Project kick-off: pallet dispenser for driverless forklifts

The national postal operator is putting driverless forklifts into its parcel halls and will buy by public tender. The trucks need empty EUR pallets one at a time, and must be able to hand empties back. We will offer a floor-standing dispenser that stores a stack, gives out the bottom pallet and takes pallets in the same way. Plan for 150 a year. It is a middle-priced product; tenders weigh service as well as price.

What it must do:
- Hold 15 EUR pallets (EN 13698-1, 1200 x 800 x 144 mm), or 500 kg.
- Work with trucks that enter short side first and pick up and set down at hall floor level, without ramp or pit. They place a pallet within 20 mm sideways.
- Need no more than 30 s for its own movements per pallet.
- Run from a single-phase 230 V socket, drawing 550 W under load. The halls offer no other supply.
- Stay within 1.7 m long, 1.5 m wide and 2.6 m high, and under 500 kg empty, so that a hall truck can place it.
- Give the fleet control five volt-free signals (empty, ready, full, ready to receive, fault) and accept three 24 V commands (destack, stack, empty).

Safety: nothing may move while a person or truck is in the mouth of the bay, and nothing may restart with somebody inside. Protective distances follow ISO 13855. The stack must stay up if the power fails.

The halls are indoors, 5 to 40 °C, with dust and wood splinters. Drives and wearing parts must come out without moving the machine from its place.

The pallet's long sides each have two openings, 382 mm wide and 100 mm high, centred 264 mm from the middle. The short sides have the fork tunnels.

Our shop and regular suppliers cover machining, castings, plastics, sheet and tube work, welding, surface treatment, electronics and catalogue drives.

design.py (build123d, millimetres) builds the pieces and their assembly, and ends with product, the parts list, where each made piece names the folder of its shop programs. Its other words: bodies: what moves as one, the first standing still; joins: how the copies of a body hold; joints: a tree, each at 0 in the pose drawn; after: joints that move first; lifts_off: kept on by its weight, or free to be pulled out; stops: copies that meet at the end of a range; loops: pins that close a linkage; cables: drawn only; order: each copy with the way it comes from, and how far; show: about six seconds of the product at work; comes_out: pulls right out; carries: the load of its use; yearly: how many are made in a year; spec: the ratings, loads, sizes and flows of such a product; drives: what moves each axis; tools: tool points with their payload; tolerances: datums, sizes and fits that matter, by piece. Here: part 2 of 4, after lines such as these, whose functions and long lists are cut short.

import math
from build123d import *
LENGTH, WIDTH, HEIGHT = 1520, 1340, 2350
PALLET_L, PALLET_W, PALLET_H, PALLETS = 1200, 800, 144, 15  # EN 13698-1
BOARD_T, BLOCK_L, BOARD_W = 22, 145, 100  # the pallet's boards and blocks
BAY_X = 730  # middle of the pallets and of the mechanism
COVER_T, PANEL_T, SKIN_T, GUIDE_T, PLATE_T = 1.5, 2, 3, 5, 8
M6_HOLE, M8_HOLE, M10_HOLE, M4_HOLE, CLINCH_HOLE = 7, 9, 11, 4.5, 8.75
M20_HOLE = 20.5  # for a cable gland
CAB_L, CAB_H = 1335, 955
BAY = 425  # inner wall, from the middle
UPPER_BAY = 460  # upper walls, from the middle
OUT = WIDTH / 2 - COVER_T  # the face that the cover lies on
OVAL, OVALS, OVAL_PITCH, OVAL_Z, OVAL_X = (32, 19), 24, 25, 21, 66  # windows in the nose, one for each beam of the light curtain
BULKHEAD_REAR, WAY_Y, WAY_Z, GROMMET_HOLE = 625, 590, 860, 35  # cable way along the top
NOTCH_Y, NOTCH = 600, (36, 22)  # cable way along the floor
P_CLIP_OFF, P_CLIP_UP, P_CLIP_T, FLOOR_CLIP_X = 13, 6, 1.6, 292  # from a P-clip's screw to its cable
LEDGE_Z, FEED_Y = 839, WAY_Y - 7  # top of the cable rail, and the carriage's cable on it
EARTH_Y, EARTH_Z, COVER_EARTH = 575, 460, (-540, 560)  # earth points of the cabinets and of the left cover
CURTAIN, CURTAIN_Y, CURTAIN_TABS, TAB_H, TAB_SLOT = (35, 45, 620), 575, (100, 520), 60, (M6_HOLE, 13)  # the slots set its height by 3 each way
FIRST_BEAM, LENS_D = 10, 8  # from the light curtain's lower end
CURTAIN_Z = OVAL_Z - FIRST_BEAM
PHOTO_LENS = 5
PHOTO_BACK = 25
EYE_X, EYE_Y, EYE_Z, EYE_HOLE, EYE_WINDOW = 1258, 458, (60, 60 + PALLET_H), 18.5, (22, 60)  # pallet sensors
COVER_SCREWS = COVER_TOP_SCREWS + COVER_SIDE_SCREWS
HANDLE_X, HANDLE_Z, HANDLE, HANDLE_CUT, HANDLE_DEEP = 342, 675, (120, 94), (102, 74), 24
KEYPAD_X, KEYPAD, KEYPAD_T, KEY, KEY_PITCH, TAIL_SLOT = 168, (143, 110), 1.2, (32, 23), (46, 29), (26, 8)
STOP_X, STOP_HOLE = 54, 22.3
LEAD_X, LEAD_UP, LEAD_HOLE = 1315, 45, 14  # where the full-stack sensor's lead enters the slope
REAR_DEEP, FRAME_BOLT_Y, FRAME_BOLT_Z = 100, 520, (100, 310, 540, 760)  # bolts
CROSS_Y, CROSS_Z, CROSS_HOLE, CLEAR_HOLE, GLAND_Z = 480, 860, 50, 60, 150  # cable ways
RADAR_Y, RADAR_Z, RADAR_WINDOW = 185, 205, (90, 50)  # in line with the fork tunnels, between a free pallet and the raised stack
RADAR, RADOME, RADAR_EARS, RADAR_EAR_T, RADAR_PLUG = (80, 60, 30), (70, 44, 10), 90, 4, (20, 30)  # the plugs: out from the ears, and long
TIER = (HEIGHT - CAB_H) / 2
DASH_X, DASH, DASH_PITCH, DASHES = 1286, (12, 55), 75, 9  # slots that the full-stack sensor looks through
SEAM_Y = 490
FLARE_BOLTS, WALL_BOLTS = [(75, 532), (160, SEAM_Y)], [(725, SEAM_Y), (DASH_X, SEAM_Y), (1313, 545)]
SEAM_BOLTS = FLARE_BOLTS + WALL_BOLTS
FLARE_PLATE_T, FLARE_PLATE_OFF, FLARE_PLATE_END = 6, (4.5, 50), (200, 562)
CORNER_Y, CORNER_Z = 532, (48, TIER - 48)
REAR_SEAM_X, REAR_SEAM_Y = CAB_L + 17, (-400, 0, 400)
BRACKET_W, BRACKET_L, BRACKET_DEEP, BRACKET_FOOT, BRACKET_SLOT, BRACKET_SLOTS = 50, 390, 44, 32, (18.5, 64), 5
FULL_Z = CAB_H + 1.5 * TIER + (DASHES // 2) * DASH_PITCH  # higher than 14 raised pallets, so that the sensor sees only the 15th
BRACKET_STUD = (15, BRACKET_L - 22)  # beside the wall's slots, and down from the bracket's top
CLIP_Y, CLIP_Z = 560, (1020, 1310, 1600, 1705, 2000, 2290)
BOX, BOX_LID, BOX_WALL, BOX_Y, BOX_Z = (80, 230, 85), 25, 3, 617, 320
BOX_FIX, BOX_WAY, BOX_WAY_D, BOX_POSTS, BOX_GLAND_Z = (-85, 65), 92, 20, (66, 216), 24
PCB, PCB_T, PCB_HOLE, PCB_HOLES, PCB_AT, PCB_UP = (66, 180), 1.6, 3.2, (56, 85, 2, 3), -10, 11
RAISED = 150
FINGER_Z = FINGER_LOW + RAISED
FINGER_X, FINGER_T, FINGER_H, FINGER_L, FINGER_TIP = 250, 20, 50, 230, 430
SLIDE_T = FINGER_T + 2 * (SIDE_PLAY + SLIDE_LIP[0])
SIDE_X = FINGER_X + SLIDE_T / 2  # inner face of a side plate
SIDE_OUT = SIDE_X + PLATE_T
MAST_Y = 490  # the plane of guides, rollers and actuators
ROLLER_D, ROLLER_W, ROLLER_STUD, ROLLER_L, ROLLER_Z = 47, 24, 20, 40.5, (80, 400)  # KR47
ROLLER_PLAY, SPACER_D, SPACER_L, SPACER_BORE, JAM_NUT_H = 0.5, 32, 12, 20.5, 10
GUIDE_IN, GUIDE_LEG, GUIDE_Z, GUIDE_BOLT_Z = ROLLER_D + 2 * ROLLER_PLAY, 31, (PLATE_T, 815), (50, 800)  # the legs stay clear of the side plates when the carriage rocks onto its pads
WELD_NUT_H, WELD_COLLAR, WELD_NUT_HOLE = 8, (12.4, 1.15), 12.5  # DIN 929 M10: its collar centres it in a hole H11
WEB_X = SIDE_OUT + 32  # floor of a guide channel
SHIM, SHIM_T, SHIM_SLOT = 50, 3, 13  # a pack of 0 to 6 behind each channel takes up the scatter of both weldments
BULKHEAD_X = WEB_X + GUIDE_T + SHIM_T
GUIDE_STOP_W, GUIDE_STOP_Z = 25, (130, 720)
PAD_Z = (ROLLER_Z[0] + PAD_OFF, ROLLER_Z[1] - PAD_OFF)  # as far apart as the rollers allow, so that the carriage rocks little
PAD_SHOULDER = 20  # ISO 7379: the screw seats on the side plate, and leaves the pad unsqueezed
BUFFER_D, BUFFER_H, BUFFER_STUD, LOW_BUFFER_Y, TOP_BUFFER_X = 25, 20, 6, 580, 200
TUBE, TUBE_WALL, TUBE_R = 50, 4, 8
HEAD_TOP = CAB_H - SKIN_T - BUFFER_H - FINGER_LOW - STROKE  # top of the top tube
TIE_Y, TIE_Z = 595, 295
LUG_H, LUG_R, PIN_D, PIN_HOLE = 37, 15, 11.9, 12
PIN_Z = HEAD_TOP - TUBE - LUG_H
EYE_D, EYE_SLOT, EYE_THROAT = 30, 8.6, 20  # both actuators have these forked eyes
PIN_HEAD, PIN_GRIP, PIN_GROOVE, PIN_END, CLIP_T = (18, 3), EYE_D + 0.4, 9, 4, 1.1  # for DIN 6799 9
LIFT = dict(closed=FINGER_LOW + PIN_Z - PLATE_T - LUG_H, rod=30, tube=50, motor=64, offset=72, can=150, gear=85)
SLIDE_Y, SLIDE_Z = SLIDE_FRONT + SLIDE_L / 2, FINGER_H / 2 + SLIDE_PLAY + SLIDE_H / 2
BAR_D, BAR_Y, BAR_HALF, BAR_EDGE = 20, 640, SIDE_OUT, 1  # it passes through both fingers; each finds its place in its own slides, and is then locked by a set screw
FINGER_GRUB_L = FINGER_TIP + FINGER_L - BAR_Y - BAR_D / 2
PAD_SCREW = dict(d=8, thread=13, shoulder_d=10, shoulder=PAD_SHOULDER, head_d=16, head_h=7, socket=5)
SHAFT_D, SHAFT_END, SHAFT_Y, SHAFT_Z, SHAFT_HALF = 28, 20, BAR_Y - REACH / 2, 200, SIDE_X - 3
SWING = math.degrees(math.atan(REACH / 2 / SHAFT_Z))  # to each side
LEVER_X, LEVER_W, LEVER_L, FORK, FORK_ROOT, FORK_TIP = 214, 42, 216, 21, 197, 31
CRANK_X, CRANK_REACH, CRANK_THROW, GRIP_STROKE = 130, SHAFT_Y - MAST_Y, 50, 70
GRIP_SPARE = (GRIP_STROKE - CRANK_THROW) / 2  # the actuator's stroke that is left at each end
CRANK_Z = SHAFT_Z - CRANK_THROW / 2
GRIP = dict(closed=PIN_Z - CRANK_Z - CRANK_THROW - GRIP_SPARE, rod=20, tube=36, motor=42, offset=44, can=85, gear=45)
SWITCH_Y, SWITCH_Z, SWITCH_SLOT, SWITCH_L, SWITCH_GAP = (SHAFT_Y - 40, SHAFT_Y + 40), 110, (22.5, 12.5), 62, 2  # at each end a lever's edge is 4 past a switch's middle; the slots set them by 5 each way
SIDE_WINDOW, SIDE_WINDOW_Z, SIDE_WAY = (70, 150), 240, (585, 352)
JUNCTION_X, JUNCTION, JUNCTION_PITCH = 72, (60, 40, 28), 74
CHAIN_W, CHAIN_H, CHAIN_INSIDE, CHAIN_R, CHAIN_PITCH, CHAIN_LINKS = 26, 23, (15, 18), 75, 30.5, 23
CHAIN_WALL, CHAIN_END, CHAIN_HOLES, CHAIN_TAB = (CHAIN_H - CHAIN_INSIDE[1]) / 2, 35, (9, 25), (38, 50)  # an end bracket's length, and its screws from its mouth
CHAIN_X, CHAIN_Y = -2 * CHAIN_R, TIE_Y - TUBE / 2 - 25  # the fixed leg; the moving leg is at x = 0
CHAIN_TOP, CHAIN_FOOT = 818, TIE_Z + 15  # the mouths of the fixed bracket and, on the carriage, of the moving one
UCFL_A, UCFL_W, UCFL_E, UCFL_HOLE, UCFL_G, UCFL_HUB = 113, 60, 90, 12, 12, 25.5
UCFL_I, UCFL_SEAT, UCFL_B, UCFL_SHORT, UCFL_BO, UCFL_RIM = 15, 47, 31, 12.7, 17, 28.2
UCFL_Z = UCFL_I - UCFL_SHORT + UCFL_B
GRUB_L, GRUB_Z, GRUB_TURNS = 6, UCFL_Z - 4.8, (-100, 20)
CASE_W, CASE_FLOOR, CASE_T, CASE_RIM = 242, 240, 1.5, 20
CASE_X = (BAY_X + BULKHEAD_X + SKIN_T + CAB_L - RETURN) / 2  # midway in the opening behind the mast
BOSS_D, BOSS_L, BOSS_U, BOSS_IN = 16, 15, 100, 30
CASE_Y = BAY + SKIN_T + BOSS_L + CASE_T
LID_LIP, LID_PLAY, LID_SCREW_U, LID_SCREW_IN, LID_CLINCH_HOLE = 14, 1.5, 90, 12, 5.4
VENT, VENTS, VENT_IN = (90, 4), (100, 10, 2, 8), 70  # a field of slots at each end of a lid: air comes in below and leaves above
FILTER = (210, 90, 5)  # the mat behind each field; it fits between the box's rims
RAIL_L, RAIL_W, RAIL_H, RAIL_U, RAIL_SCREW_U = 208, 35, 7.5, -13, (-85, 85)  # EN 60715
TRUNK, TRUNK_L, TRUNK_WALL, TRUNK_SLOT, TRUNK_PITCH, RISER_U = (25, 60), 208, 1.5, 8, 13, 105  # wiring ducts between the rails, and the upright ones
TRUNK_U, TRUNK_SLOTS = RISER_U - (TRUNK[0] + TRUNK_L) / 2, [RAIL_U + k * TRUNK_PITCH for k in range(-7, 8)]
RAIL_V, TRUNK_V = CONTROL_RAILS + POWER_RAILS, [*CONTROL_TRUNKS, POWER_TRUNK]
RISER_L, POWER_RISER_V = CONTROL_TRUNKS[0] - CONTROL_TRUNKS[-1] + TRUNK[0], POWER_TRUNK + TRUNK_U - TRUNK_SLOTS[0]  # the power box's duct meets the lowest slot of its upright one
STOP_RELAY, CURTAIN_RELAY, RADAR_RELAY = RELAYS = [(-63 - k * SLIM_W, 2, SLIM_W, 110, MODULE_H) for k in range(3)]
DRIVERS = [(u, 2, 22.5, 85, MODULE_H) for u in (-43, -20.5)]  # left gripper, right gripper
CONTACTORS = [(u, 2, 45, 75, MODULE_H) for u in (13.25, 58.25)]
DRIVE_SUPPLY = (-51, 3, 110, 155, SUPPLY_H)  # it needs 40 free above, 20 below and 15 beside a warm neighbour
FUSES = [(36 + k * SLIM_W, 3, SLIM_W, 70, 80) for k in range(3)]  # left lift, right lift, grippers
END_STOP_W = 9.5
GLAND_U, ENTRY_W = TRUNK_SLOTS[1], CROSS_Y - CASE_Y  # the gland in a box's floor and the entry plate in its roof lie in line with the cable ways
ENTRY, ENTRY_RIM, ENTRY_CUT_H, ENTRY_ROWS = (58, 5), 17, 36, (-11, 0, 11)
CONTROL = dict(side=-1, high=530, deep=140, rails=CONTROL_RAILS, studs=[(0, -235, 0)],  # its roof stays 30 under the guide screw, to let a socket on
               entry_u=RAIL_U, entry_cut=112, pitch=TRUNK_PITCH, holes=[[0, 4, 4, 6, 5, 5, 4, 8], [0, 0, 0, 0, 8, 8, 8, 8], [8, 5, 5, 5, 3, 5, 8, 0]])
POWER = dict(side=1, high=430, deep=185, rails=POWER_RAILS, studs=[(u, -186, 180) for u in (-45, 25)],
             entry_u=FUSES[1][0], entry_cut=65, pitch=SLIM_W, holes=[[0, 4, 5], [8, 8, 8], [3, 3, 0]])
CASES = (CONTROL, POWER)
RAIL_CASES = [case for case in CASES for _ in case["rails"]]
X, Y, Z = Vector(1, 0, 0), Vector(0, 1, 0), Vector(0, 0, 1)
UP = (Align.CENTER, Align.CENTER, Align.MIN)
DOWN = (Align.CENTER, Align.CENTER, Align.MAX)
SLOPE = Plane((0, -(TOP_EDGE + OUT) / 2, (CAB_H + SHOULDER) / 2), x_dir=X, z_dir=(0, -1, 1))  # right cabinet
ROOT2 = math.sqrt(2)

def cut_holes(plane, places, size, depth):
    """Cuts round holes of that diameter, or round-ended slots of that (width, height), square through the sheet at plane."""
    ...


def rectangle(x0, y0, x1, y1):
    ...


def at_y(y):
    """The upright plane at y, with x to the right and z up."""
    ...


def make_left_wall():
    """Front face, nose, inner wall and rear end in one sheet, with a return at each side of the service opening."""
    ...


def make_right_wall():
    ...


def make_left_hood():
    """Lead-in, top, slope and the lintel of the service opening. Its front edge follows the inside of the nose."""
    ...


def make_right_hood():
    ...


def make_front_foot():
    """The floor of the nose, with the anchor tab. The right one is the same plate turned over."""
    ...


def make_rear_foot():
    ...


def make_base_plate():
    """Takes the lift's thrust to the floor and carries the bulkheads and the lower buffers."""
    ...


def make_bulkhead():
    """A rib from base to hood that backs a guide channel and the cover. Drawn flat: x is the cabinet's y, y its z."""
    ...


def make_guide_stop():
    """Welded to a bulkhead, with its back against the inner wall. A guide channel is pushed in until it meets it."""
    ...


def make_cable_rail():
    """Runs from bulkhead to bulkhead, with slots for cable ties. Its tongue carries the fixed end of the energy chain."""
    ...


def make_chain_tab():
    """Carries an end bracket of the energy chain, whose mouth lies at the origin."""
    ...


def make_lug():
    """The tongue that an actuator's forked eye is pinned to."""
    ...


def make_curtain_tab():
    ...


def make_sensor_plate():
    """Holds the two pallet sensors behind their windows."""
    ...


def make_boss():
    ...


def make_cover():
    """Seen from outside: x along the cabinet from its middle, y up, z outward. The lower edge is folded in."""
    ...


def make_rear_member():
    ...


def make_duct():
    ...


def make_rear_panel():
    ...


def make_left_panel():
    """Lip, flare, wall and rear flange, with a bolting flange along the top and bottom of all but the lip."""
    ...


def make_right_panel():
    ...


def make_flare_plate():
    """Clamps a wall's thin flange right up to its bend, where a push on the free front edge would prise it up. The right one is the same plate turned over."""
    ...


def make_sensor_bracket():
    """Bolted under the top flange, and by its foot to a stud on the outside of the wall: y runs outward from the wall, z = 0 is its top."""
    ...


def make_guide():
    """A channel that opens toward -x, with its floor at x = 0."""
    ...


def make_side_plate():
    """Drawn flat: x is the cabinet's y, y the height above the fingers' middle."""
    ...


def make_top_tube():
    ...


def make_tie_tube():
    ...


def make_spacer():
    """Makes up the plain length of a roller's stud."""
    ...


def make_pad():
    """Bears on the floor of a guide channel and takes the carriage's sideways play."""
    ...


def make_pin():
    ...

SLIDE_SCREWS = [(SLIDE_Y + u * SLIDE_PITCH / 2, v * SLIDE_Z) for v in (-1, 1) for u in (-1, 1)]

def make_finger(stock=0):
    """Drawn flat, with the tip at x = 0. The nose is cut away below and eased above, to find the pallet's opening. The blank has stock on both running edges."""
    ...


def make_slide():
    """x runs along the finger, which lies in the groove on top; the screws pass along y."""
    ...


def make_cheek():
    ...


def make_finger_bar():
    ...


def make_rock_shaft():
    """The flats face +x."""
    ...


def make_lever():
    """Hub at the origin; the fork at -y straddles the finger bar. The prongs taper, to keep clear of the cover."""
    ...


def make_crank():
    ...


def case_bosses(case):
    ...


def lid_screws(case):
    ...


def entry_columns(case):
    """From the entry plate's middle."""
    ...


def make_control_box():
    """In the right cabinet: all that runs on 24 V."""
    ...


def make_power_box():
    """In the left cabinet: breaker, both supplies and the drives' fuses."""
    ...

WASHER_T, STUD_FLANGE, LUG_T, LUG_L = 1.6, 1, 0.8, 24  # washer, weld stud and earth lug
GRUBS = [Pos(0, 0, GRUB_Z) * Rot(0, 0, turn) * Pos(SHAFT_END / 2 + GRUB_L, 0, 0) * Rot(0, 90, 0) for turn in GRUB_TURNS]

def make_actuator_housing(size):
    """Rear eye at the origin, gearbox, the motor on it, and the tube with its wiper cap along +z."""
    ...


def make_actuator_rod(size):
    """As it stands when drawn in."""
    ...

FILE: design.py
def make_roller_stud():
    """KR47: the collar seats on z = 0, the stud points to -z."""
    with BuildPart() as stud:
        Cylinder(ROLLER_STUD / 2, ROLLER_L, align=DOWN)
        chamfer(stud.edges().group_by(Axis.Z)[0], 1)
        Cylinder(27 / 2, ROLLER_W + 1.6, align=UP)
        with BuildSketch(Plane.XY.offset(ROLLER_W + 1.6)):
            RegularPolygon(10 / 2, 6, major_radius=False)
        extrude(amount=-6, mode=Mode.SUBTRACT)
    return stud.part


def make_roller_ring():
    with BuildPart() as ring:
        with Locations((0, 0, 0.8)):
            Cylinder(ROLLER_D / 2, ROLLER_W, align=UP)
        chamfer(ring.edges().filter_by(GeomType.CIRCLE), 1)
        Hole(27.1 / 2)
    return ring.part


def make_buffer():
    with BuildPart() as buffer:
        Cylinder(BUFFER_D / 2, BUFFER_H, align=UP)
        fillet(buffer.edges().group_by(Axis.Z)[-1], 2)
        Cylinder(6 / 2, BUFFER_STUD, align=DOWN)
    return buffer.part


def make_bearing_housing():
    with BuildPart() as housing:
        with BuildSketch():
            Circle(UCFL_W / 2)
            with GridLocations(UCFL_E, 0, 2, 1):
                Circle((UCFL_A - UCFL_E) / 2)
            make_hull()
        extrude(amount=UCFL_G)
        with Locations((0, 0, UCFL_G)):
            Cone(UCFL_W / 2 - 2, 0.46 * UCFL_W, UCFL_HUB - UCFL_G, align=UP)
        with Locations(Pos(0, 0, (UCFL_G + UCFL_HUB) / 2 + 1) * Rot(0, 0, -50) * Rot(0, 90, 0)):  # grease nipple
            Cylinder(3.5, UCFL_W / 2 + 4, align=UP)
            Cylinder(2.2, UCFL_W / 2 + 8, align=UP)
        with Locations((0, 0, UCFL_I)):
            Sphere(UCFL_SEAT / 2 + 0.05, mode=Mode.SUBTRACT)
        Cylinder(0.43 * UCFL_W, 0.7 * UCFL_G, mode=Mode.SUBTRACT)
        with GridLocations(UCFL_E, 0, 2, 1):
            Hole(UCFL_HOLE / 2)
    return housing.part


def make_bearing_outer():
    with BuildPart() as ring:
        with Locations((0, 0, UCFL_I)):
            Sphere(UCFL_SEAT / 2)
            Cylinder(UCFL_SEAT, UCFL_BO, mode=Mode.INTERSECT)
        Hole(UCFL_RIM / 2 + 0.05)
    return ring.part


def make_bearing_inner():
    with BuildPart() as ring:
        with Locations((0, 0, UCFL_Z)):
            Cylinder(UCFL_RIM / 2, UCFL_B, align=DOWN)
        Hole(SHAFT_END / 2)
        chamfer(ring.edges().filter_by(GeomType.CIRCLE), 0.6)
        with Locations(*GRUBS):
            Cylinder(6 / 2, 2 * GRUB_L, align=DOWN, mode=Mode.SUBTRACT)  # M6
    return ring.part


def make_grub_screw(d, length):
    with BuildPart() as screw:
        Cylinder(d / 2, length, align=DOWN)
        chamfer(screw.edges().group_by(Axis.Z)[0], 0.1 * d)
        with BuildSketch():
            RegularPolygon(d / 4, 6, major_radius=False)
        extrude(amount=-0.38 * d, mode=Mode.SUBTRACT)
    return screw.part


def make_handle():
    """A recessed pull: its flange lies on z = 0, and four barbs catch behind the cover."""
    wide, high = HANDLE
    cup_w, cup_h = (size - 0.4 for size in HANDLE_CUT)
    with BuildPart() as handle:
        with BuildSketch() as outline:
            with BuildLine():
                for s in (-1, 1):
                    ThreePointArc((-wide / 2, s * (high / 2 - 5)), (0, s * high / 2), (wide / 2, s * (high / 2 - 5)))
                    Line((s * wide / 2, 5 - high / 2), (s * wide / 2, high / 2 - 5))
            make_face()
            fillet(outline.vertices(), 4)
        extrude(amount=4)
        fillet(handle.edges().group_by(Axis.Z)[-1], 2)
        with BuildSketch():
            RectangleRounded(cup_w, cup_h, 5)
        extrude(amount=-HANDLE_DEEP)
        for s in (-1, 1):
            for y in (-18, 18):
                with BuildSketch(at_y(y)):
                    Polygon((s * cup_w / 2, -COVER_T), (s * (cup_w / 2 + 0.8), -COVER_T), (s * cup_w / 2, -COVER_T - 5), align=None)
                extrude(amount=6, both=True)
        with BuildSketch():  # the pocket runs up behind the grip
            RectangleRounded(cup_w - 4, cup_h - 4, 4)
        extrude(amount=2 - HANDLE_DEEP, mode=Mode.SUBTRACT)
        with BuildSketch():
            with Locations((0, -8)):
                RectangleRounded(cup_w - 6, cup_h - 22, 5)
        extrude(amount=4, mode=Mode.SUBTRACT)
        with BuildSketch(Plane.XY.offset(4)):  # the arched seam over the grip
            with BuildLine(mode=Mode.PRIVATE):
                brow = ThreePointArc((5 - cup_w / 2, cup_h / 2 - 5), (0, cup_h / 2 - 1), (cup_w / 2 - 5, cup_h / 2 - 5))
            SlotArc(brow, 2)
        extrude(amount=-1, mode=Mode.SUBTRACT)
    return handle.part


def make_keypad():
    with BuildPart() as keypad:
        Box(*KEYPAD, KEYPAD_T, align=UP)
        Box(TAIL_SLOT[0] - 10, TAIL_SLOT[1] - 3, 12, align=DOWN)  # its plug passes the hood
    return keypad.part


def make_key():
    with BuildPart() as key:
        with BuildSketch():
            RectangleRounded(*KEY, 2)
        extrude(amount=0.6)
    return key.part


def make_stop_body():
    with BuildPart() as body:
        with BuildSketch(Plane.XZ):  # yellow collar, and the threaded neck
            Polygon((0, -13), (11, -13), (11, 0), (21, 0), (21, 2), (15, 6), (14, 11), (9.2, 11), (9.2, 3), (0, 3), align=None)
        revolve(axis=Axis.Z)
    return body.part


def make_stop_head():
    with BuildPart() as head:
        with Locations((0, 0, 29)):
            Cylinder(15, 13, align=DOWN)
        fillet(head.edges().group_by(Axis.Z)[-1], 6)
        with Locations((0, 0, 16)):
            with PolarLocations(16.4, 16):
                Cylinder(2, 13, align=UP, mode=Mode.SUBTRACT)  # flutes, to twist it free
        with Locations((0, 0, 8)):
            Cylinder(9.1, 8, align=UP)
    return head.part


def make_stop_contacts():
    with BuildPart() as contacts:
        with Locations((0, 0, -13)):
            Box(29.5, 29.5, 6, align=DOWN)
        with Locations((0, 0, -19)):
            with GridLocations(10, 0, 2, 1):
                Box(9.7, 38, 28, align=DOWN)
    return contacts.part


def make_hex_nut(d, flats, high):
    with BuildPart() as nut:
        with BuildSketch():
            RegularPolygon(flats / 2, 6, major_radius=False)
        extrude(amount=high)
        Cone(0.475 * flats + 1.732 * high, 0.475 * flats, high, align=UP, mode=Mode.INTERSECT)
        Hole(d / 2)
    return nut.part


def make_weld_nut():
    """DIN 929 M10 as welded: its three projections have melted flat, and the collar stands in the sheet under z = 0."""
    collar_d, collar_h = WELD_COLLAR
    hexagon = make_hex_nut(10, 17, WELD_NUT_H - collar_h)
    with BuildPart() as nut:
        add(hexagon)
        Cylinder(collar_d / 2, collar_h, align=DOWN)
        Hole(10 / 2)
    return nut.part


def make_lock_nut(d, flats, hexagon_h, high):
    """ISO 10511."""
    hexagon = make_hex_nut(d, flats, hexagon_h)
    with BuildPart() as nut:
        add(hexagon)
        Cylinder(0.47 * flats, high, align=UP)
        fillet(nut.edges().group_by(Axis.Z)[-1], 0.1 * d)
        Hole(d / 2)
    return nut.part


def flanged_hexagon(flats, high, flange_d, rim):
    hexagon = make_hex_nut(1, flats, high)
    with BuildPart() as head:
        add(hexagon)
        with BuildSketch(Plane.XZ):
            Polygon((0, 0), (flange_d / 2, 0), (flange_d / 2, rim), (flats / 2 - 0.1, rim + 0.22 * (flange_d - flats)), (0, high), align=None)
        revolve(axis=Axis.Z)
        Cylinder(1, high, align=UP)
    return head.part


def make_flange_bolt(length):
    """DIN 6921 M6."""
    head = flanged_hexagon(10, 6.6, 14.2, 1.1)
    with BuildPart() as bolt:
        add(head)
        Cylinder(6 / 2, length, align=DOWN)
        chamfer(bolt.edges().group_by(Axis.Z)[0], 0.6)
    return bolt.part


def make_flange_nut(d, flats, flange_d, rim):
    """DIN 6923."""
    head = flanged_hexagon(flats, d, flange_d, rim)
    with BuildPart() as nut:
        add(head)
        Hole(d / 2)
    return nut.part


def make_washer(outside, t):
    """For M6."""
    with BuildPart() as washer:
        Cylinder(outside / 2, t, align=UP)
        Hole(6.4 / 2)
    return washer.part


def make_weld_stud():
    """ISO 13918 PT M6 x 16."""
    with BuildPart() as stud:
        Cylinder(7.5 / 2, STUD_FLANGE, align=UP)
        Cylinder(5.3 / 2, 2, align=UP)
        with Locations((0, 0, 2)):
            Cylinder(6 / 2, 14, align=UP)
        chamfer(stud.edges().group_by(Axis.Z)[-1], 0.6)
    return stud.part


def make_clinch_nut(d, outside, high, shank):
    with BuildPart() as nut:
        Cylinder(outside / 2, high, align=UP)
        Cylinder(shank / 2, 0.9, align=DOWN)
        Hole(d / 2)
    return nut.part


def make_hex_bolt(length):
    """ISO 4017 M10."""
    head = make_hex_nut(1, 16, 6.4)
    with BuildPart() as bolt:
        add(head)
        Cylinder(5, 6.4, align=UP)
        Cylinder(10 / 2, length, align=DOWN)
        chamfer(bolt.edges().group_by(Axis.Z)[0], 0.6)
    return bolt.part


def make_screw(d, length, head_d, head_h, crown, socket):
    """A round-headed screw with a socket; crown is the radius of the head's edge."""
    with BuildPart() as screw:
        Cylinder(head_d / 2, head_h, align=UP)
        fillet(screw.edges().group_by(Axis.Z)[-1], crown)
        Cylinder(d / 2, length, align=DOWN)
        chamfer(screw.edges().group_by(Axis.Z)[0], min(0.6, 0.12 * d))
        with BuildSketch(Plane.XY.offset(head_h)):
            RegularPolygon(socket / 2, 6, major_radius=False)
        extrude(amount=-0.55 * head_h, mode=Mode.SUBTRACT)
    return screw.part


def make_shoulder_screw(size):
    """ISO 7379."""
    plain = make_screw(size["d"], size["shoulder"] + size["thread"], size["head_d"], size["head_h"], 0.8, size["socket"])
    with BuildPart() as screw:
        add(plain)
        Cylinder(size["shoulder_d"] / 2, size["shoulder"], align=DOWN)
    return screw.part


def make_shim():
    """Its slot opens toward -x."""
    with BuildPart() as shim:
        with BuildSketch():
            RectangleRounded(SHIM, SHIM, 3)
            SlotCenterPoint((-SHIM / 2, 0), (0, 0), SHIM_SLOT, mode=Mode.SUBTRACT)
        extrude(amount=SHIM_T)
    return shim.part


def make_chain_end():
    """Its floor lies on z = 0, with the mouth at the origin and the links toward -y. The tongue at the mouth takes the cable's tie."""
    with BuildPart() as end:
        Box(CHAIN_W, CHAIN_END, CHAIN_H, align=(Align.CENTER, Align.MAX, Align.MIN))
        with Locations((0, 0, CHAIN_WALL)):
            Box(CHAIN_INSIDE[0], CHAIN_END, CHAIN_H, align=(Align.CENTER, Align.MAX, Align.MIN), mode=Mode.SUBTRACT)
        with GridLocations(10, 0, 2, 1):
            Box(3, 3, CHAIN_WALL, align=(Align.CENTER, Align.MAX, Align.MIN), mode=Mode.SUBTRACT)
        cut_holes(Plane.XY, [(0, -down) for down in CHAIN_HOLES], M4_HOLE, CHAIN_H)
    return end.part


def make_clip():
    """DIN 6799 9."""
    with BuildPart() as clip:
        with BuildSketch():
            Circle(18.5 / 2)
            Circle(PIN_GROOVE / 2, mode=Mode.SUBTRACT)
            Polygon((0, -3.8), (4, -3.8), (10, -5), (10, 5), (4, 3.8), (0, 3.8), align=None, mode=Mode.SUBTRACT)
        extrude(amount=CLIP_T)
    return clip.part


def make_barrel_sensor(d, length):
    """Its face is at z = 0; the threaded barrel and the plug lie along +z."""
    with BuildPart() as sensor:
        Cylinder(d / 2, length, align=UP)
        chamfer(sensor.edges().filter_by(GeomType.CIRCLE), 0.6)
    return sensor.part


def make_photo_sensor():
    barrel = make_barrel_sensor(18, PHOTO_L)
    with BuildPart() as sensor:
        add(barrel)
        cut_holes(Plane.XY, [(0, e * (PHOTO_LENS + 1) / 2) for e in (-1, 1)], PHOTO_LENS, 0.5)
    return sensor.part


def make_radar():
    """Its ears lie on z = 0, and the radome looks toward -z. It has a keyed M12 plug at each side."""
    out, long = RADAR_PLUG
    with BuildPart() as radar:
        with BuildSketch():
            RectangleRounded(*RADAR[:2], 6)
        extrude(amount=RADAR[2])
        with BuildSketch():
            RectangleRounded(*RADOME[:2], 8)
        extrude(amount=-RADOME[2])
        fillet(radar.edges().group_by(Axis.Z)[0] + radar.edges().group_by(Axis.Z)[-1], 2)
        with BuildSketch():
            SlotCenterToCenter(RADAR_EARS, 20, rotation=90)
            with GridLocations(0, RADAR_EARS, 1, 2):
                Circle(M6_HOLE / 2, mode=Mode.SUBTRACT)
        extrude(amount=RADAR_EAR_T)
        with Locations((0, 0, out)):
            Cylinder(7.5, RADAR[0] + 2 * long, rotation=(0, 90, 0))
    return radar.part


def make_sensor_plug():
    with BuildPart() as plug:
        Cylinder(7.5, 14, align=UP)
        with Locations((0, 0, 14)):
            Cone(6.5, 4.5, 24, align=UP)
    return plug.part


def make_light_curtain():
    """Its back is at y = 0, with two tapped holes; the lenses face -y."""
    wide, deep, high = CURTAIN
    with BuildPart() as curtain:
        with BuildSketch():
            with Locations((0, -deep / 2)):
                RectangleRounded(wide, deep, 4)
        extrude(amount=high)
        cut_holes(at_y(-deep), [(0, FIRST_BEAM + k * OVAL_PITCH) for k in range(OVALS)], LENS_D, 1)
        cut_holes(Plane.XZ, [(0, z - CURTAIN_Z) for z in CURTAIN_TABS], 6, 11)
    return curtain.part


def make_grommet(hole, bore, t):
    """For a sheet from z = 0 down to -t."""
    with BuildPart() as grommet:
        with Locations((0, 0, SKIN_T / 2), (0, 0, -t - SKIN_T / 2)):
            Cylinder(hole / 2 + 1, SKIN_T)
        rims = grommet.edges().filter_by(GeomType.CIRCLE).sort_by(Axis.Z)
        fillet([rims[0], rims[-1]], 2)
        Cylinder(hole / 2, t, align=DOWN)
        Hole(bore / 2)
    return grommet.part


def make_gland():
    hexagon = make_hex_nut(8, 25, 17)
    with BuildPart() as gland:
        Cylinder(12, 27, align=UP)
        fillet(gland.edges().group_by(Axis.Z)[-1], 4.5)
        add(hexagon)
        Cylinder(20 / 2, 10, align=DOWN)
        Hole(8 / 2)  # the seal, drawn up on a cord of 8
        Cylinder(13 / 2, 20, mode=Mode.SUBTRACT)
    return gland.part


def make_cable_clip():
    with BuildPart() as clip:
        Box(14, 14, 1.5, align=UP)
        with Locations((0, 0, 5)):
            Cylinder(4.5, 6, rotation=(90, 0, 0))
            Cylinder(3, 6, rotation=(90, 0, 0), mode=Mode.SUBTRACT)
    return clip.part


def make_p_clip():
    """Its screw stands at the origin; the cable runs along x, to the side of -y."""
    with BuildPart() as clip:
        with BuildSketch(Plane.YZ):
            Polygon(*rectangle(-P_CLIP_OFF, 0, 7, P_CLIP_T), align=None)
            with Locations((-P_CLIP_OFF, P_CLIP_UP)):
                Circle(P_CLIP_UP)
                Circle(8 / 2, mode=Mode.SUBTRACT)
        extrude(amount=15 / 2, both=True)
        Hole(6.4 / 2)
    return clip.part


def make_mains_plug():
    """CEE 7/7; the pins point to -z."""
    with BuildPart() as plug:
        with BuildSketch(Plane.XZ):
            Polygon((0, 0), (18.5, 0), (18.5, 19), (13, 40), (7, 46), (5.5, 65), (0, 65), align=None)
        revolve(axis=Axis.Z)
        with GridLocations(19, 0, 2, 1):
            Cylinder(2.4, 19, align=DOWN)
    return plug.part


def make_junction_box():
    wide, high, deep = JUNCTION
    with BuildPart() as box:
        Box(wide, high, deep, align=UP)
        fillet(box.edges().filter_by(Axis.Z), 4)
        with BuildSketch():
            SlotCenterToCenter(JUNCTION_PITCH, 14)
            with GridLocations(JUNCTION_PITCH, 0, 2, 1):
                Circle(M4_HOLE / 2, mode=Mode.SUBTRACT)
        extrude(amount=3)
    return box.part


def box_shell(z0, z1, floor):
    """The interface box between two heights, closed at the height floor, with its four corner posts."""
    with BuildPart() as shell:
        with BuildSketch(Plane.XY.offset(z0)):
            RectangleRounded(*BOX[:2], 6)
        extrude(amount=z1 - z0)
        with BuildSketch(Plane.XY.offset(z0 + BOX_WALL * (floor == z0))):
            RectangleRounded(BOX[0] - 2 * BOX_WALL, BOX[1] - 2 * BOX_WALL, 3)
            with GridLocations(*BOX_POSTS, 2, 2):
                Circle(6, mode=Mode.SUBTRACT)
        extrude(amount=z1 - z0 - BOX_WALL, mode=Mode.SUBTRACT)
    return shell.part


def make_box_base():
    rim = BOX[2] - BOX_LID
    shell = box_shell(0, rim, 0)
    with BuildPart() as base:
        add(shell)
        with Locations((0, PCB_AT, 0)):
            with GridLocations(*PCB_HOLES):
                Cylinder(3.5, PCB_UP, align=UP)
        with Locations((0, PCB_AT, PCB_UP)):
            with GridLocations(*PCB_HOLES):
                Hole(2.2 / 2, 9)
        with Locations((0, 0, rim)):
            with GridLocations(*BOX_POSTS, 2, 2):
                Hole(4 / 2, 12)  # M4 inserts
        cut_holes(Plane.XY, [(0, v) for v in BOX_FIX], M4_HOLE, 2 * BOX_WALL)
        cut_holes(Plane.XY, [(0, BOX_WAY)], BOX_WAY_D, 2 * BOX_WALL)
        cut_holes(at_y(-BOX[1] / 2), [(0, BOX_GLAND_Z)], M20_HOLE, 2 * BOX_WALL)
    return base.part


def make_box_lid():
    shell = box_shell(BOX[2] - BOX_LID, BOX[2], BOX[2])
    with BuildPart() as lid:
        add(shell)
        with Locations((0, 0, BOX[2])):
            with GridLocations(*BOX_POSTS, 2, 2):
                CounterBoreHole(M4_HOLE / 2, 9 / 2, 4)
    return lid.part


def make_cable_entry(case):
    """Snaps into a cut-out in the sheet under z = 0. Each cable pierces a membrane of its own, which seals round it."""
    wide, high = case["entry_cut"] - 0.2, ENTRY_CUT_H - 0.2
    with BuildPart() as entry:
        with BuildSketch():
            RectangleRounded(case["entry_cut"] + 2 * ENTRY_RIM, ENTRY[0], 6)
        extrude(amount=ENTRY[1])
        with BuildSketch():
            RectangleRounded(wide, high, 3)
        extrude(amount=-CASE_T - 4)
        for s in (-1, 1):
            with BuildSketch(Plane.YZ):
                Polygon((s * high / 2, -CASE_T), (s * (high / 2 + 0.7), -CASE_T), (s * high / 2, -CASE_T - 4), align=None)
            extrude(amount=wide / 2 - 10, both=True)
        for dw, row in zip(ENTRY_ROWS, case["holes"]):
            for du, d in zip(entry_columns(case), row):
                if d:
                    cut_holes(Plane.XY, [(du, -dw)], d, 10)
    return entry.part


def make_filter_mat():
    """Sticks by its edge to the inside of a lid, which lies on z = 0."""
    with BuildPart() as mat:
        Box(*FILTER, align=DOWN)
    return mat.part


def make_trunking(length, slots, joints=()):
    """A wiring duct along x with its lid on. Its sides are slotted at slots; at joints the side toward +y is broken out for another duct."""
    wide, high = TRUNK
    with BuildPart() as duct:
        Box(length, wide, high, align=UP)
        with Locations((0, 0, TRUNK_WALL)):
            Box(length, wide - 2 * TRUNK_WALL, high - 2 * TRUNK_WALL, align=UP, mode=Mode.SUBTRACT)
        with Locations(*[(x, 0, 5) for x in slots]):
            Box(TRUNK_SLOT, wide, high - 10, align=UP, mode=Mode.SUBTRACT)
        for x in joints:
            with Locations((x, wide / 2, 5)):
                Box(wide - 2 * TRUNK_WALL, wide, high - 10, align=UP, mode=Mode.SUBTRACT)
    return duct.part


def make_rail():
    with BuildPart() as rail:
        with BuildSketch(Plane.YZ):
            half = [(13.5, 0), (13.5, RAIL_H - 1), (RAIL_W / 2, RAIL_H - 1), (RAIL_W / 2, RAIL_H), (12.5, RAIL_H), (12.5, 1)]
            Polygon(*half, *[(-u, v) for u, v in reversed(half)], align=None)
        extrude(amount=RAIL_L / 2, both=True)
        cut_holes(Plane.XY, [(u, 0) for u in RAIL_SCREW_U], M4_HOLE, 2)
    return rail.part


def rail_module(wide, side, hook=0.6):
    """A body that hooks over the top-hat rail; side is the rest of its half outline."""
    half = [(RAIL_W / 2, RAIL_H), *[(RAIL_W / 2, RAIL_H - 1), (RAIL_W / 2 - hook, RAIL_H - 1)] * (hook > 0), (RAIL_W / 2, 3), *side]
    with BuildSketch(Plane.YZ) as outline:
        Polygon(*half, *[(-u, v) for u, v in reversed(half)], align=None)
    with BuildPart() as module:
        extrude(outline.sketch, amount=wide / 2, both=True)
    return module.part


def make_end_stop():
    return rail_module(END_STOP_W, [(25, 3), (25, 25), (15, 35)], hook=0)


def make_device(device, ways):
    """A module for the top-hat rail, with a row of screw terminals on each shoulder."""
    wide, deep, high = device[2:]
    edge, shoulder = high / 2, min(56, deep - 6)
    case = rail_module(wide, [(edge, 3), (edge, shoulder), (edge - 18, shoulder), (edge - 20, deep)])
    with BuildPart() as module:
        add(case)
        with Locations((0, 0, shoulder)):
            with GridLocations(wide / ways, high - 18, ways, 2):
                Hole(2.2, 4)
    return module.part


def make_power_supply():
    deep, high = DRIVE_SUPPLY[3:]
    case = make_device(DRIVE_SUPPLY, 10)
    with BuildPart() as supply:
        add(case)
        with BuildSketch(Plane.XY.offset(deep)):
            with GridLocations(10, 0, 9, 1):
                SlotOverall(high / 2, 4, rotation=90)  # vents
        extrude(amount=-1, mode=Mode.SUBTRACT)
    return supply.part


def make_earth_lug():
    with BuildPart() as lug:
        with BuildSketch():
            Circle(6)
            with Locations((9, 0)):
                Rectangle(12, 5)
            Circle(6.4 / 2, mode=Mode.SUBTRACT)
        extrude(amount=LUG_T)
        with Locations((LUG_L - 6, 0, 2.5)):
            Box(12, 5, 5)
    return lug.part


def make_pallet():
    """EUR pallet: three bottom boards, nine blocks, three cross boards, five deck boards."""
    blocks, runners = (PALLET_L - BLOCK_L) / 2, (PALLET_W - BOARD_W) / 2
    with BuildPart() as pallet:
        for y, wide in ((-runners, BOARD_W), (0, BLOCK_L), (runners, BOARD_W)):
            with Locations((0, y, 0)):
                Box(PALLET_L, wide, BOARD_T, align=UP)
                with GridLocations(blocks, 0, 3, 1):
                    Box(BLOCK_L, wide, PALLET_H - 2 * BOARD_T, align=UP)
        with Locations((0, 0, PALLET_H - BOARD_T)):
            with GridLocations(blocks, 0, 3, 1):
                Box(BLOCK_L, PALLET_W, BOARD_T, align=DOWN)
            with GridLocations(0, (PALLET_W - BLOCK_L) / 2, 1, 3):
                Box(PALLET_L, BLOCK_L, BOARD_T, align=UP)
            with GridLocations(0, (PALLET_W - BLOCK_L) / 2, 1, 2):
                Box(PALLET_L, BOARD_W, BOARD_T, align=UP)
        with GridLocations(PALLET_L, PALLET_W, 2, 2):
            Box(17 * ROOT2, 17 * ROOT2, PALLET_H, rotation=(0, 0, 45), align=UP, mode=Mode.SUBTRACT)
    return pallet.part


# ---------------------------------------------------------------- places; the left side comes first in every list
def at(point, way, x_dir=None):
    """A place whose z axis points along way."""
    return Plane(point, x_dir=x_dir, z_dir=way).location


def across(x, y, z):
    """A place for a plate that stands across the cabinet: its x is y, its y is z."""
    return at((x, y, z), X, Y)


def both(frames, places):
    return [frame * place for frame in frames for place in places]


def in_case(case, u=0, v=0, w=0):
    """A place in an electrical box: u along the rails, v up, w out."""
    s = case["side"]
    return at((CASE_X, s * CASE_Y, CASE_FLOOR + case["high"] / 2), Y * s, X * -s) * Pos(u, v, w)


SIDES, ENDS = (1, -1), (-1, 1)
MASTS = [Pos(BAY_X, 0, 0), Pos(BAY_X, 0, 0) * Rot(0, 0, 180)]
CARRIAGES = [mast * Pos(0, 0, FINGER_Z) for mast in MASTS]
FEET = [Pos(0, 0, PLATE_T / 2), Pos(0, 0, PLATE_T / 2) * Rot(180, 0, 0)]
COVERS = [at((CAB_L / 2, s * OUT, 0), Y * s, X * -s) for s in SIDES]
LEVELS = (CAB_H, CAB_H + TIER, HEIGHT)
BOX_PLACE = at((CAB_L, -BOX_Y, BOX_Z), X, Y)
STOP_PLACE, KEYPAD_PLACE = SLOPE.location * Pos(STOP_X, 0), SLOPE.location * Pos(KEYPAD_X, 0)

FULL_PLACE = at((DASH_X, -UPPER_BAY - PHOTO_BACK, FULL_Z), -Y, X)
LIFT_PLACE = Pos(0, MAST_Y, PLATE_T + LUG_H)
GRIP_PLACE = Pos(CRANK_X, MAST_Y, PIN_Z) * Rot(180, 0, 0)
ROLLERS = [at((e * SIDE_OUT, MAST_Y, z), X * e) for e in ENDS for z in ROLLER_Z]
PADS = [at((e * SIDE_OUT, MAST_Y, z), X * e) for e in ENDS for z in PAD_Z]
BEARINGS = [at((e * SIDE_X, SHAFT_Y, SHAFT_Z), X * -e, Z) for e in ENDS]
BEARING_BOLTS = [at((e * SIDE_OUT, SHAFT_Y, SHAFT_Z + v * UCFL_E / 2), X * e) for e in ENDS for v in ENDS]
GUIDE_BOLTS = [at((e * (BULKHEAD_X + SKIN_T), MAST_Y, z), X * e, Y) for e in ENDS for z in GUIDE_BOLT_Z]
GUIDE_STOPS = [at((e * BULKHEAD_X, BAY + SKIN_T, z), Z * -e, X * -e) for e in ENDS for z in GUIDE_STOP_Z]
CHAIN_ENDS = [across(x - CHAIN_H / 2, CHAIN_Y, z) for x, z in ((CHAIN_X, CHAIN_TOP), (0, FINGER_Z + CHAIN_FOOT))]  # the fixed one, the moving one
SWITCHES = [at((-LEVER_X - PLATE_T / 2 - SWITCH_GAP, y, SWITCH_Z), -X) for y in SWITCH_Y]
SWITCH_SEAT = SIDE_X - LEVER_X - PLATE_T / 2 - SWITCH_GAP  # from a switch's face to the side plate
PINS = [at((x + EYE_D / 2, MAST_Y, z), X, Y) for x, z in ((0, PLATE_T + LUG_H - FINGER_Z), (0, PIN_Z), (CRANK_X, PIN_Z), (CRANK_X, CRANK_Z))]
JUNCTION_PLACE = at((JUNCTION_X, TIE_Y - TUBE / 2, TIE_Z), -Y, X)
EYES = [at((EYE_X, -BAY - PHOTO_BACK, z), -Y, X) for z in EYE_Z]
EYE_SEAT, FULL_SEAT, PHOTO_L = EYE_Y - BAY - PHOTO_BACK, PANEL_T + BRACKET_DEEP - SKIN_T - PHOTO_BACK, 66
FRAME_BOLTS = [at((CAB_L + SKIN_T, s * FRAME_BOLT_Y, z), X) for s in SIDES for z in FRAME_BOLT_Z]
BASE_SEAM, MID_SEAM, TOP_SEAM = ([Pos(x, s * y, z) for s in SIDES for x, y in bolts] for z, bolts in zip(LEVELS, (WALL_BOLTS, WALL_BOLTS, SEAM_BOLTS)))
UNDER_BRACKET = len(SEAM_BOLTS) + SEAM_BOLTS.index((DASH_X, SEAM_Y))  # among the top seam's bolts
SEAM_UNDER = (SKIN_T, PANEL_T)  # the sheet under the base seam and under the middle one
FLARE_PLATES = [Pos(0, 0, level + dz) * Rot(90 - 90 * s, 0, 0) for level, under in zip(LEVELS, SEAM_UNDER) for dz in (-under - FLARE_PLATE_T / 2, PANEL_T + FLARE_PLATE_T / 2) for s in SIDES]
FLARE_SEAMS = [(Pos(x, s * y, level + PANEL_T + FLARE_PLATE_T), 2 * FLARE_PLATE_T + PANEL_T + under) for level, under in zip(LEVELS, SEAM_UNDER) for s in SIDES for x, y in FLARE_BOLTS]
BRACKET_PLACE = Pos(DASH_X, -UPPER_BAY - PANEL_T, HEIGHT - PANEL_T) * Rot(0, 0, 180)
BRACKET_STUD_PLACE = BRACKET_PLACE * at((BRACKET_STUD[0], 0, -BRACKET_STUD[1]), Y)
FLOOR_CLIPS = [Pos(BAY_X + FLOOR_CLIP_X, s * (NOTCH_Y + P_CLIP_OFF), PLATE_T) * Rot(0, 0, 90 - 90 * s) for s in SIDES]
WALL_EARTHS = [at((CAB_L - SKIN_T - BOSS_L, s * EARTH_Y, EARTH_Z), -X, Z) for s in SIDES]
COVER_STUD = COVERS[0] * at((*COVER_EARTH, 0), -Z, -Y)
COVER_LUG = COVER_STUD * Pos(0, 0, STUD_FLANGE + 6)
REAR_SEAMS = [Pos(REAR_SEAM_X, y, z + PANEL_T) for z in LEVELS[:2] for y in REAR_SEAM_Y]
CORNERS = [at((CAB_L - PANEL_T, s * CORNER_Y, level + z), -X) for level in LEVELS[:2] for s in SIDES for z in CORNER_Z]
GLANDS = [*[at((CAB_L, s * CROSS_Y, GLAND_Z), X) for s in SIDES], BOX_PLACE * at((0, -BOX[1] / 2, BOX_GLAND_Z), -Y),
          *[in_case(case) * at((GLAND_U, -case["high"] / 2, ENTRY_W), -Y) for case in CASES]]
ENTRY_PLACES = [in_case(case) * at((case["entry_u"], case["high"] / 2, ENTRY_W), Y, X) for case in CASES]
BOSSES = [in_case(case, u, v) for case in CASES for u, v in case_bosses(case)]
LID_SCREWS = [in_case(case, u, v, case["deep"]) for case in CASES for u, v in lid_screws(case)]
FILTERS = [in_case(case, 0, e * (case["high"] / 2 - VENT_IN), case["deep"]) for case in CASES for e in ENDS]
RAILS = [in_case(case, RAIL_U, v) for case, v in zip(RAIL_CASES, RAIL_V)]
RAIL_SCREWS = both(RAILS, [Pos(u, 0) for u in RAIL_SCREW_U])
TRUNKS = [*[in_case(case, TRUNK_U, v) for case, v in zip(RAIL_CASES, TRUNK_V)], in_case(POWER, RISER_U, POWER_RISER_V) * Rot(0, 0, 90)]
BOX_EARTHS = [in_case(case, u, v) * Rot(0, 0, turn) for case in CASES for u, v, turn in case["studs"]]
RADARS = [at((CAB_L + SKIN_T + BOSS_L, s * RADAR_Y, RADAR_Z), X, Y) for s in SIDES]
RADAR_SCREWS = both(RADARS, [Pos(0, e * RADAR_EARS / 2) for e in ENDS])
PLUG_X, PLUG_Y = CAB_L + REAR_DEEP + 20, 330
PLUG_PLACE = at((PLUG_X, PLUG_Y, 18.5), Y, X)  # it lies on the floor behind the rear member


def behind(place, thickness):
    """The place of the nut of a screw that stands at place."""
    return place * Pos(0, 0, -thickness) * Rot(180, 0, 0)


def on_rail(device):
    return in_case(RAIL_CASES[device[1]], device[0], RAIL_V[device[1]])


def clamping(place, seat, thickness):
    """The places of the two nuts that hold a barrel sensor in a plate."""
    return [behind(place, -seat), place * Pos(0, 0, seat + thickness)]


if __name__ == "__main__":
    front_foot, rear_foot, base_plate, bulkhead, cable_rail, lug = make_front_foot(), make_rear_foot(), make_base_plate(), make_bulkhead(), make_cable_rail(), make_lug()
    curtain_tab, boss, cover, handle, rail, key = make_curtain_tab(), make_boss(), make_cover(), make_handle(), make_rail(), make_key()
    left_panel, right_panel, rear_panel, pallet = make_left_panel(), make_right_panel(), make_rear_panel(), make_pallet()
    guide, side_plate, top_tube, tie_tube, spacer, pad, pin = make_guide(), make_side_plate(), make_top_tube(), make_tie_tube(), make_spacer(), make_pad(), make_pin()
    finger, slide, cheek, finger_bar, rock_shaft, lever, crank = make_finger(), make_slide(), make_cheek(), make_finger_bar(), make_rock_shaft(), make_lever(), make_crank()
    lift_housing, lift_rod, grip_housing, grip_rod = make_actuator_housing(LIFT), make_actuator_rod(LIFT), make_actuator_housing(GRIP), make_actuator_rod(GRIP)
    roller_stud, roller_ring, buffer, clip, junction_box = make_roller_stud(), make_roller_ring(), make_buffer(), make_clip(), make_junction_box()
    bearing_housing, bearing_outer, bearing_inner, grub_screw = make_bearing_housing(), make_bearing_outer(), make_bearing_inner(), make_grub_screw(6, GRUB_L)
    flange_bolt, flare_bolt, flange_nut, guide_nut = make_flange_bolt(12), make_flange_bolt(25), make_flange_nut(6, 10, 14.2, 1.1), make_weld_nut()
    clinch_nut, lock_nut, m4_nut, bolt_20, bolt_35 = make_clinch_nut(6, 11, 4, CLINCH_HOLE), make_lock_nut(10, 16, 8.4, 11.4), make_lock_nut(4, 7, 3.2, 5), make_hex_bolt(20), make_hex_bolt(35)
    flare_plate, p_clip, earth_lug, washer, clip_screw = make_flare_plate(), make_p_clip(), make_earth_lug(), make_washer(12, WASHER_T), make_screw(6, 8, 10.5, 3.3, 2.8, 4)
    roller_nut, switch_nut, sensor_nut, gland_nut = make_hex_nut(20, 30, JAM_NUT_H), make_hex_nut(12, 17, 4), make_hex_nut(18, 24, 4), make_hex_nut(20, 26, 6)
    shim, guide_stop, chain_end, chain_tab, weld_stud = make_shim(), make_guide_stop(), make_chain_end(), make_chain_tab(), make_weld_stud()
    finger_screw, small_clinch_nut, trunking = make_grub_screw(8, FINGER_GRUB_L), make_clinch_nut(4, 7.9, 2, LID_CLINCH_HOLE), make_trunking(TRUNK_L, [u - TRUNK_U for u in TRUNK_SLOTS])
    slide_screw, pad_screw, board_screw = make_screw(8, 40, 13, 8, 0.8, 6), make_shoulder_screw(PAD_SCREW), make_screw(2.9, 9.5, 5.5, 2.4, 1, 2)
    m4_8, m4_10, m4_12, m4_30 = (make_screw(4, length, 8, 3.1, 1.6, 2.5) for length in (8, 10, 12, 30))
    switch, photo_sensor, sensor_plug, light_curtain = make_barrel_sensor(12, SWITCH_L), make_photo_sensor(), make_sensor_plug(), make_light_curtain()
    grommet, plate_grommet, lead_grommet = make_grommet(GROMMET_HOLE, 28, SKIN_T), make_grommet(GROMMET_HOLE, 28, PLATE_T), make_grommet(LEAD_HOLE, 6, SKIN_T)
    gland, end_stop, cable_clip, contactor, driver = make_gland(), make_end_stop(), make_cable_clip(), make_device(CONTACTORS[0], 4), make_device(DRIVERS[0], 4)
    safety_relay, fuse, radar, duct_grommet, filter_mat = make_device(STOP_RELAY, 3), make_device(FUSES[0], 2), make_radar(), make_grommet(CROSS_HOLE, 42, SKIN_T), make_filter_mat()

    assembly = Compound(children=[
        Location() * make_left_wall(),  # Left cabinet wall-1
        Location() * make_right_wall(),  # Right cabinet wall-1
        Location() * make_left_hood(),  # Left hood-1
        Location() * make_right_hood(),  # Right hood-1
        *[place * front_foot for place in FEET],  # Front foot
        *[Pos(CAB_L, 0, 0) * place * rear_foot for place in FEET],  # Rear foot
        *[place * base_plate for place in MASTS],  # Base plate
        *[place * bulkhead for place in both(MASTS, [across(e * (BULKHEAD_X + SKIN_T / 2), 0, 0) for e in ENDS])],  # Bulkhead
        *[place * guide_stop for place in both(MASTS, GUIDE_STOPS)],  # Guide stop
        *[mast * Pos(0, 0, LEDGE_Z) * cable_rail for mast in MASTS],  # Cable rail
        *[place * chain_tab for place in both(MASTS, CHAIN_ENDS)],  # Chain tab
        *[mast * across(0, MAST_Y, PLATE_T + LUG_H) * lug for mast in MASTS],  # Lug
        *[place * Rot(0, 0, 180) * lug for place in both(CARRIAGES, [across(x, MAST_Y, PIN_Z) for x in (0, CRANK_X)])],  # Lug
        *[at((0, s * (CURTAIN_Y + SKIN_T / 2), z), -Y, X) * curtain_tab for s in SIDES for z in CURTAIN_TABS],  # Curtain tab
        at((EYE_X, -EYE_Y, 0), -Y, X) * make_sensor_plate(),  # Sensor plate-1
        *[place * Pos(0, 0, -CASE_T - BOSS_L) * boss for place in BOSSES],  # Boss
        *[place * Pos(0, 0, -BOSS_L) * boss for place in WALL_EARTHS + RADAR_SCREWS],  # Boss
        *[behind(place, SKIN_T) * clinch_nut for place in BASE_SEAM],  # Clinch nut
        *[behind(place, SKIN_T) * clinch_nut for place in both(COVERS, [Pos(*p) for p in COVER_SCREWS])],  # Clinch nut
        *[place * cover for place in COVERS],  # Cover
        *[place * handle for place in both(COVERS, [Pos(e * HANDLE_X, HANDLE_Z, COVER_T) for e in ENDS])],  # Handle
        *[place * flange_bolt for place in both(COVERS, [Pos(*p, COVER_T) for p in COVER_SCREWS])],  # Cover screw
        Pos(CAB_L, 0, 0) * make_rear_member(),  # Rear member-1
        Pos(CAB_L + SKIN_T, 0, CROSS_Z) * make_duct(),  # Cable duct-1
        *[place * bolt_20 for place in FRAME_BOLTS],  # Frame bolt
        *[behind(place, 2 * SKIN_T) * lock_nut for place in FRAME_BOLTS],  # Frame nut
        *[Pos(0, 0, z) * left_panel for z in LEVELS[:2]],  # Left side panel
        *[Pos(0, 0, z) * right_panel for z in LEVELS[:2]],  # Right side panel
        *[Pos(CAB_L, 0, z) * rear_panel for z in LEVELS[:2]],  # Rear panel
        *[place * Pos(0, 0, PANEL_T) * flange_bolt for place in BASE_SEAM + MID_SEAM],  # Seam bolt
        *[place * flange_bolt for place in TOP_SEAM],  # Seam bolt
        *[behind(place, PANEL_T) * flange_nut for place in MID_SEAM],  # Seam nut
        *[behind(place, PANEL_T + SKIN_T * (k == UNDER_BRACKET)) * flange_nut for k, place in enumerate(TOP_SEAM)],  # Seam nut
        *[place * flare_plate for place in FLARE_PLATES],  # Flare plate
        *[place * flare_bolt for place, _ in FLARE_SEAMS],  # Flare bolt
        *[behind(place, grip) * flange_nut for place, grip in FLARE_SEAMS],  # Flare nut
        *[place * flange_bolt for place in REAR_SEAMS + CORNERS],  # Rear bolt
        *[behind(place, PANEL_T + (SKIN_T if k < len(REAR_SEAM_Y) else PANEL_T)) * flange_nut for k, place in enumerate(REAR_SEAMS + CORNERS)],  # Rear nut
        BRACKET_PLACE * make_sensor_bracket(),  # Sensor bracket-1
        BRACKET_STUD_PLACE * weld_stud,  # Bracket stud-1
        BRACKET_STUD_PLACE * Pos(0, 0, SKIN_T) * flange_nut,  # Bracket nut-1

        *[place * guide for place in both(MASTS, [Pos(e * WEB_X, MAST_Y, 0) * Rot(0, 0, 90 - 90 * e) for e in ENDS])],  # Guide channel
        *[behind(place, SKIN_T) * shim for place in both(MASTS, GUIDE_BOLTS)],  # Guide shim
        *[place * bolt_20 for place in both(MASTS, GUIDE_BOLTS)],  # Guide screw
        *[behind(place, SKIN_T + SHIM_T + GUIDE_T) * guide_nut for place in both(MASTS, GUIDE_BOLTS)],  # Guide nut
        *[place * buffer for place in both(MASTS, [Pos(e * (SIDE_X + PLATE_T / 2), LOW_BUFFER_Y, PLATE_T) for e in ENDS])],  # Buffer
        *[place * buffer for place in both(CARRIAGES, [Pos(e * TOP_BUFFER_X, MAST_Y, HEAD_TOP) for e in ENDS])],  # Buffer
        *[mast * LIFT_PLACE * lift_housing for mast in MASTS],  # Lift actuator housing
        *[mast * LIFT_PLACE * Pos(0, 0, RAISED) * lift_rod for mast in MASTS],  # Lift actuator rod
        *[place * side_plate for place in both(CARRIAGES, [across(e * (SIDE_X + PLATE_T / 2), 0, 0) for e in ENDS])],  # Side plate
        *[carriage * Pos(0, MAST_Y, HEAD_TOP - TUBE / 2) * top_tube for carriage in CARRIAGES],  # Top tube
        *[carriage * Pos(0, TIE_Y, TIE_Z) * tie_tube for carriage in CARRIAGES],  # Tie tube
        *[place * roller_stud for place in both(CARRIAGES, ROLLERS)],  # Track roller stud
        *[place * roller_ring for place in both(CARRIAGES, ROLLERS)],  # Track roller ring
        *[behind(place, PLATE_T) * spacer for place in both(CARRIAGES, ROLLERS)],  # Roller spacer
        *[behind(place, PLATE_T + SPACER_L) * roller_nut for place in both(CARRIAGES, ROLLERS)],  # Roller nut
        *[behind(place, PLATE_T + SPACER_L + JAM_NUT_H) * roller_nut for place in both(CARRIAGES, ROLLERS)],  # Roller locknut
        *[place * pad for place in both(CARRIAGES, PADS)],  # Side pad
        *[place * Pos(0, 0, PAD_SHOULDER) * pad_screw for place in both(CARRIAGES, PADS)],  # Pad screw
        *[place * pin for place in both(CARRIAGES, PINS)],  # Actuator pin
        *[place * Pos(0, 0, -PIN_GRIP - CLIP_T - 0.05) * Rot(0, 0, 180) * clip for place in both(CARRIAGES, PINS)],  # Pin clip

        *[place * slide for place in both(CARRIAGES, [at((e * FINGER_X, SLIDE_Y, v * SLIDE_Z), Z * -v, Y) for e in ENDS for v in ENDS])],  # Finger slide
        *[place * cheek for place in both(CARRIAGES, [across(e * (SIDE_X - SLIDE_T - GUIDE_T / 2), SLIDE_Y, 0) for e in ENDS])],  # Cheek
        *[place * slide_screw for place in both(CARRIAGES, [at((e * (SIDE_X - SLIDE_T - GUIDE_T), y, z), X * -e) for e in ENDS for y, z in SLIDE_SCREWS])],  # Slide screw
        *[place * finger for place in both(CARRIAGES, [across(e * FINGER_X, FINGER_TIP, 0) for e in ENDS])],  # Finger
        *[carriage * across(0, BAR_Y, 0) * finger_bar for carriage in CARRIAGES],  # Finger bar
        *[place * finger_screw for place in both(CARRIAGES, [at((e * FINGER_X, FINGER_TIP + FINGER_L, 0), Y) for e in ENDS])],  # Finger screw
        *[carriage * across(0, SHAFT_Y, SHAFT_Z) * Rot(0, 0, 90 + SWING) * rock_shaft for carriage in CARRIAGES],  # Rock shaft
        *[place * Rot(0, 0, SWING) * lever for place in both(CARRIAGES, [across(e * LEVER_X, SHAFT_Y, SHAFT_Z) for e in ENDS])],  # Lever
        *[carriage * across(CRANK_X, SHAFT_Y, SHAFT_Z) * Rot(0, 0, SWING) * crank for carriage in CARRIAGES],  # Crank
        *[place * bearing_housing for place in both(CARRIAGES, BEARINGS)],  # Flange bearing housing
        *[place * bearing_outer for place in both(CARRIAGES, BEARINGS)],  # Flange bearing outer ring
        *[place * bearing_inner for place in both(CARRIAGES, BEARINGS)],  # Flange bearing inner ring
        *[place * grub_screw for place in both(both(CARRIAGES, BEARINGS), GRUBS)],  # Grub screw
        *[place * bolt_35 for place in both(CARRIAGES, BEARING_BOLTS)],  # Bearing bolt
        *[behind(place, PLATE_T + UCFL_G) * lock_nut for place in both(CARRIAGES, BEARING_BOLTS)],  # Bearing nut
        *[carriage * GRIP_PLACE * grip_housing for carriage in CARRIAGES],  # Gripper actuator housing
        *[carriage * GRIP_PLACE * Pos(0, 0, CRANK_THROW + GRIP_SPARE) * grip_rod for carriage in CARRIAGES],  # Gripper actuator rod
        *[place * switch for place in both(CARRIAGES, SWITCHES)],  # Gripper switch
        *[nut * switch_nut for place in both(CARRIAGES, SWITCHES) for nut in clamping(place, SWITCH_SEAT, PLATE_T)],  # Switch nut
        *[carriage * JUNCTION_PLACE * junction_box for carriage in CARRIAGES],  # Junction box
        *[place * m4_8 for place in both(CARRIAGES, [JUNCTION_PLACE * Pos(e * JUNCTION_PITCH / 2, 0, 3) for e in ENDS])],  # Junction screw
        *[place * chain_end for place in both(MASTS, CHAIN_ENDS)],  # Chain end bracket
        *[place * m4_8 for place in both(both(MASTS, CHAIN_ENDS), [Pos(0, -down, CHAIN_WALL) for down in CHAIN_HOLES])],  # Chain screw

        Pos(OVAL_X, CURTAIN_Y, CURTAIN_Z) * light_curtain,  # Light curtain sender-1
        Pos(OVAL_X, -CURTAIN_Y, CURTAIN_Z) * Rot(0, 0, 180) * light_curtain,  # Light curtain receiver-1
        *[at((OVAL_X, s * (CURTAIN_Y + SKIN_T), z), Y * s) * flange_bolt for s in SIDES for z in CURTAIN_TABS],  # Curtain screw
        *[place * radar for place in RADARS],  # Safety radar
        *[place * Pos(0, 0, RADAR_EAR_T) * flange_bolt for place in RADAR_SCREWS],  # Radar screw
        *[place * photo_sensor for place in (*EYES, FULL_PLACE)],  # Photo sensor
        *[nut * sensor_nut for place in EYES for nut in clamping(place, EYE_SEAT, SKIN_T)],  # Sensor nut
        *[nut * sensor_nut for nut in clamping(FULL_PLACE, FULL_SEAT, SKIN_T)],  # Sensor nut
        *[place * Pos(0, 0, PHOTO_L) * sensor_plug for place in (*EYES, FULL_PLACE)],  # Sensor plug
        *[at((CAB_L - PANEL_T, -CLIP_Y, z), -X, -Y) * cable_clip for z in CLIP_Z],  # Cable clip
        *[place * lead_grommet for place in (SLOPE.location * Pos(LEAD_X, LEAD_UP), BOX_PLACE * Pos(0, BOX_WAY))],  # Lead grommet
        *[carriage * at((-SIDE_OUT, *SIDE_WAY), -X) * plate_grommet for carriage in CARRIAGES],  # Plate grommet
        *[place * p_clip for place in FLOOR_CLIPS],  # P-clip
        *[place * Pos(0, 0, P_CLIP_T) * clip_screw for place in FLOOR_CLIPS],  # Clip screw
        *[place * grommet for place in both(MASTS, [at((e * (BULKHEAD_X + SKIN_T), WAY_Y, WAY_Z), X * e) for e in ENDS])],  # Grommet
        *[at((CAB_L, s * CROSS_Y, CROSS_Z), X) * duct_grommet for s in SIDES],  # Duct grommet
        KEYPAD_PLACE * make_keypad(),  # Keypad-1
        *[KEYPAD_PLACE * Pos(u * KEY_PITCH[0], 4 + v * KEY_PITCH[1], KEYPAD_T) * key for u in (-1, 0, 1) for v in (-1, 0, 1)],  # Key
        STOP_PLACE * make_stop_body(),  # Emergency stop body-1
        STOP_PLACE * make_stop_head(),  # Emergency stop head-1
        behind(STOP_PLACE, SKIN_T) * make_hex_nut(22, 27, 6),  # Emergency stop nut-1
        STOP_PLACE * make_stop_contacts(),  # Emergency stop contacts-1
        in_case(CONTROL) * make_control_box(),  # Control box-1
        in_case(POWER) * make_power_box(),  # Power box-1
        *[behind(place, CASE_T) * small_clinch_nut for place in LID_SCREWS],  # Control box nut
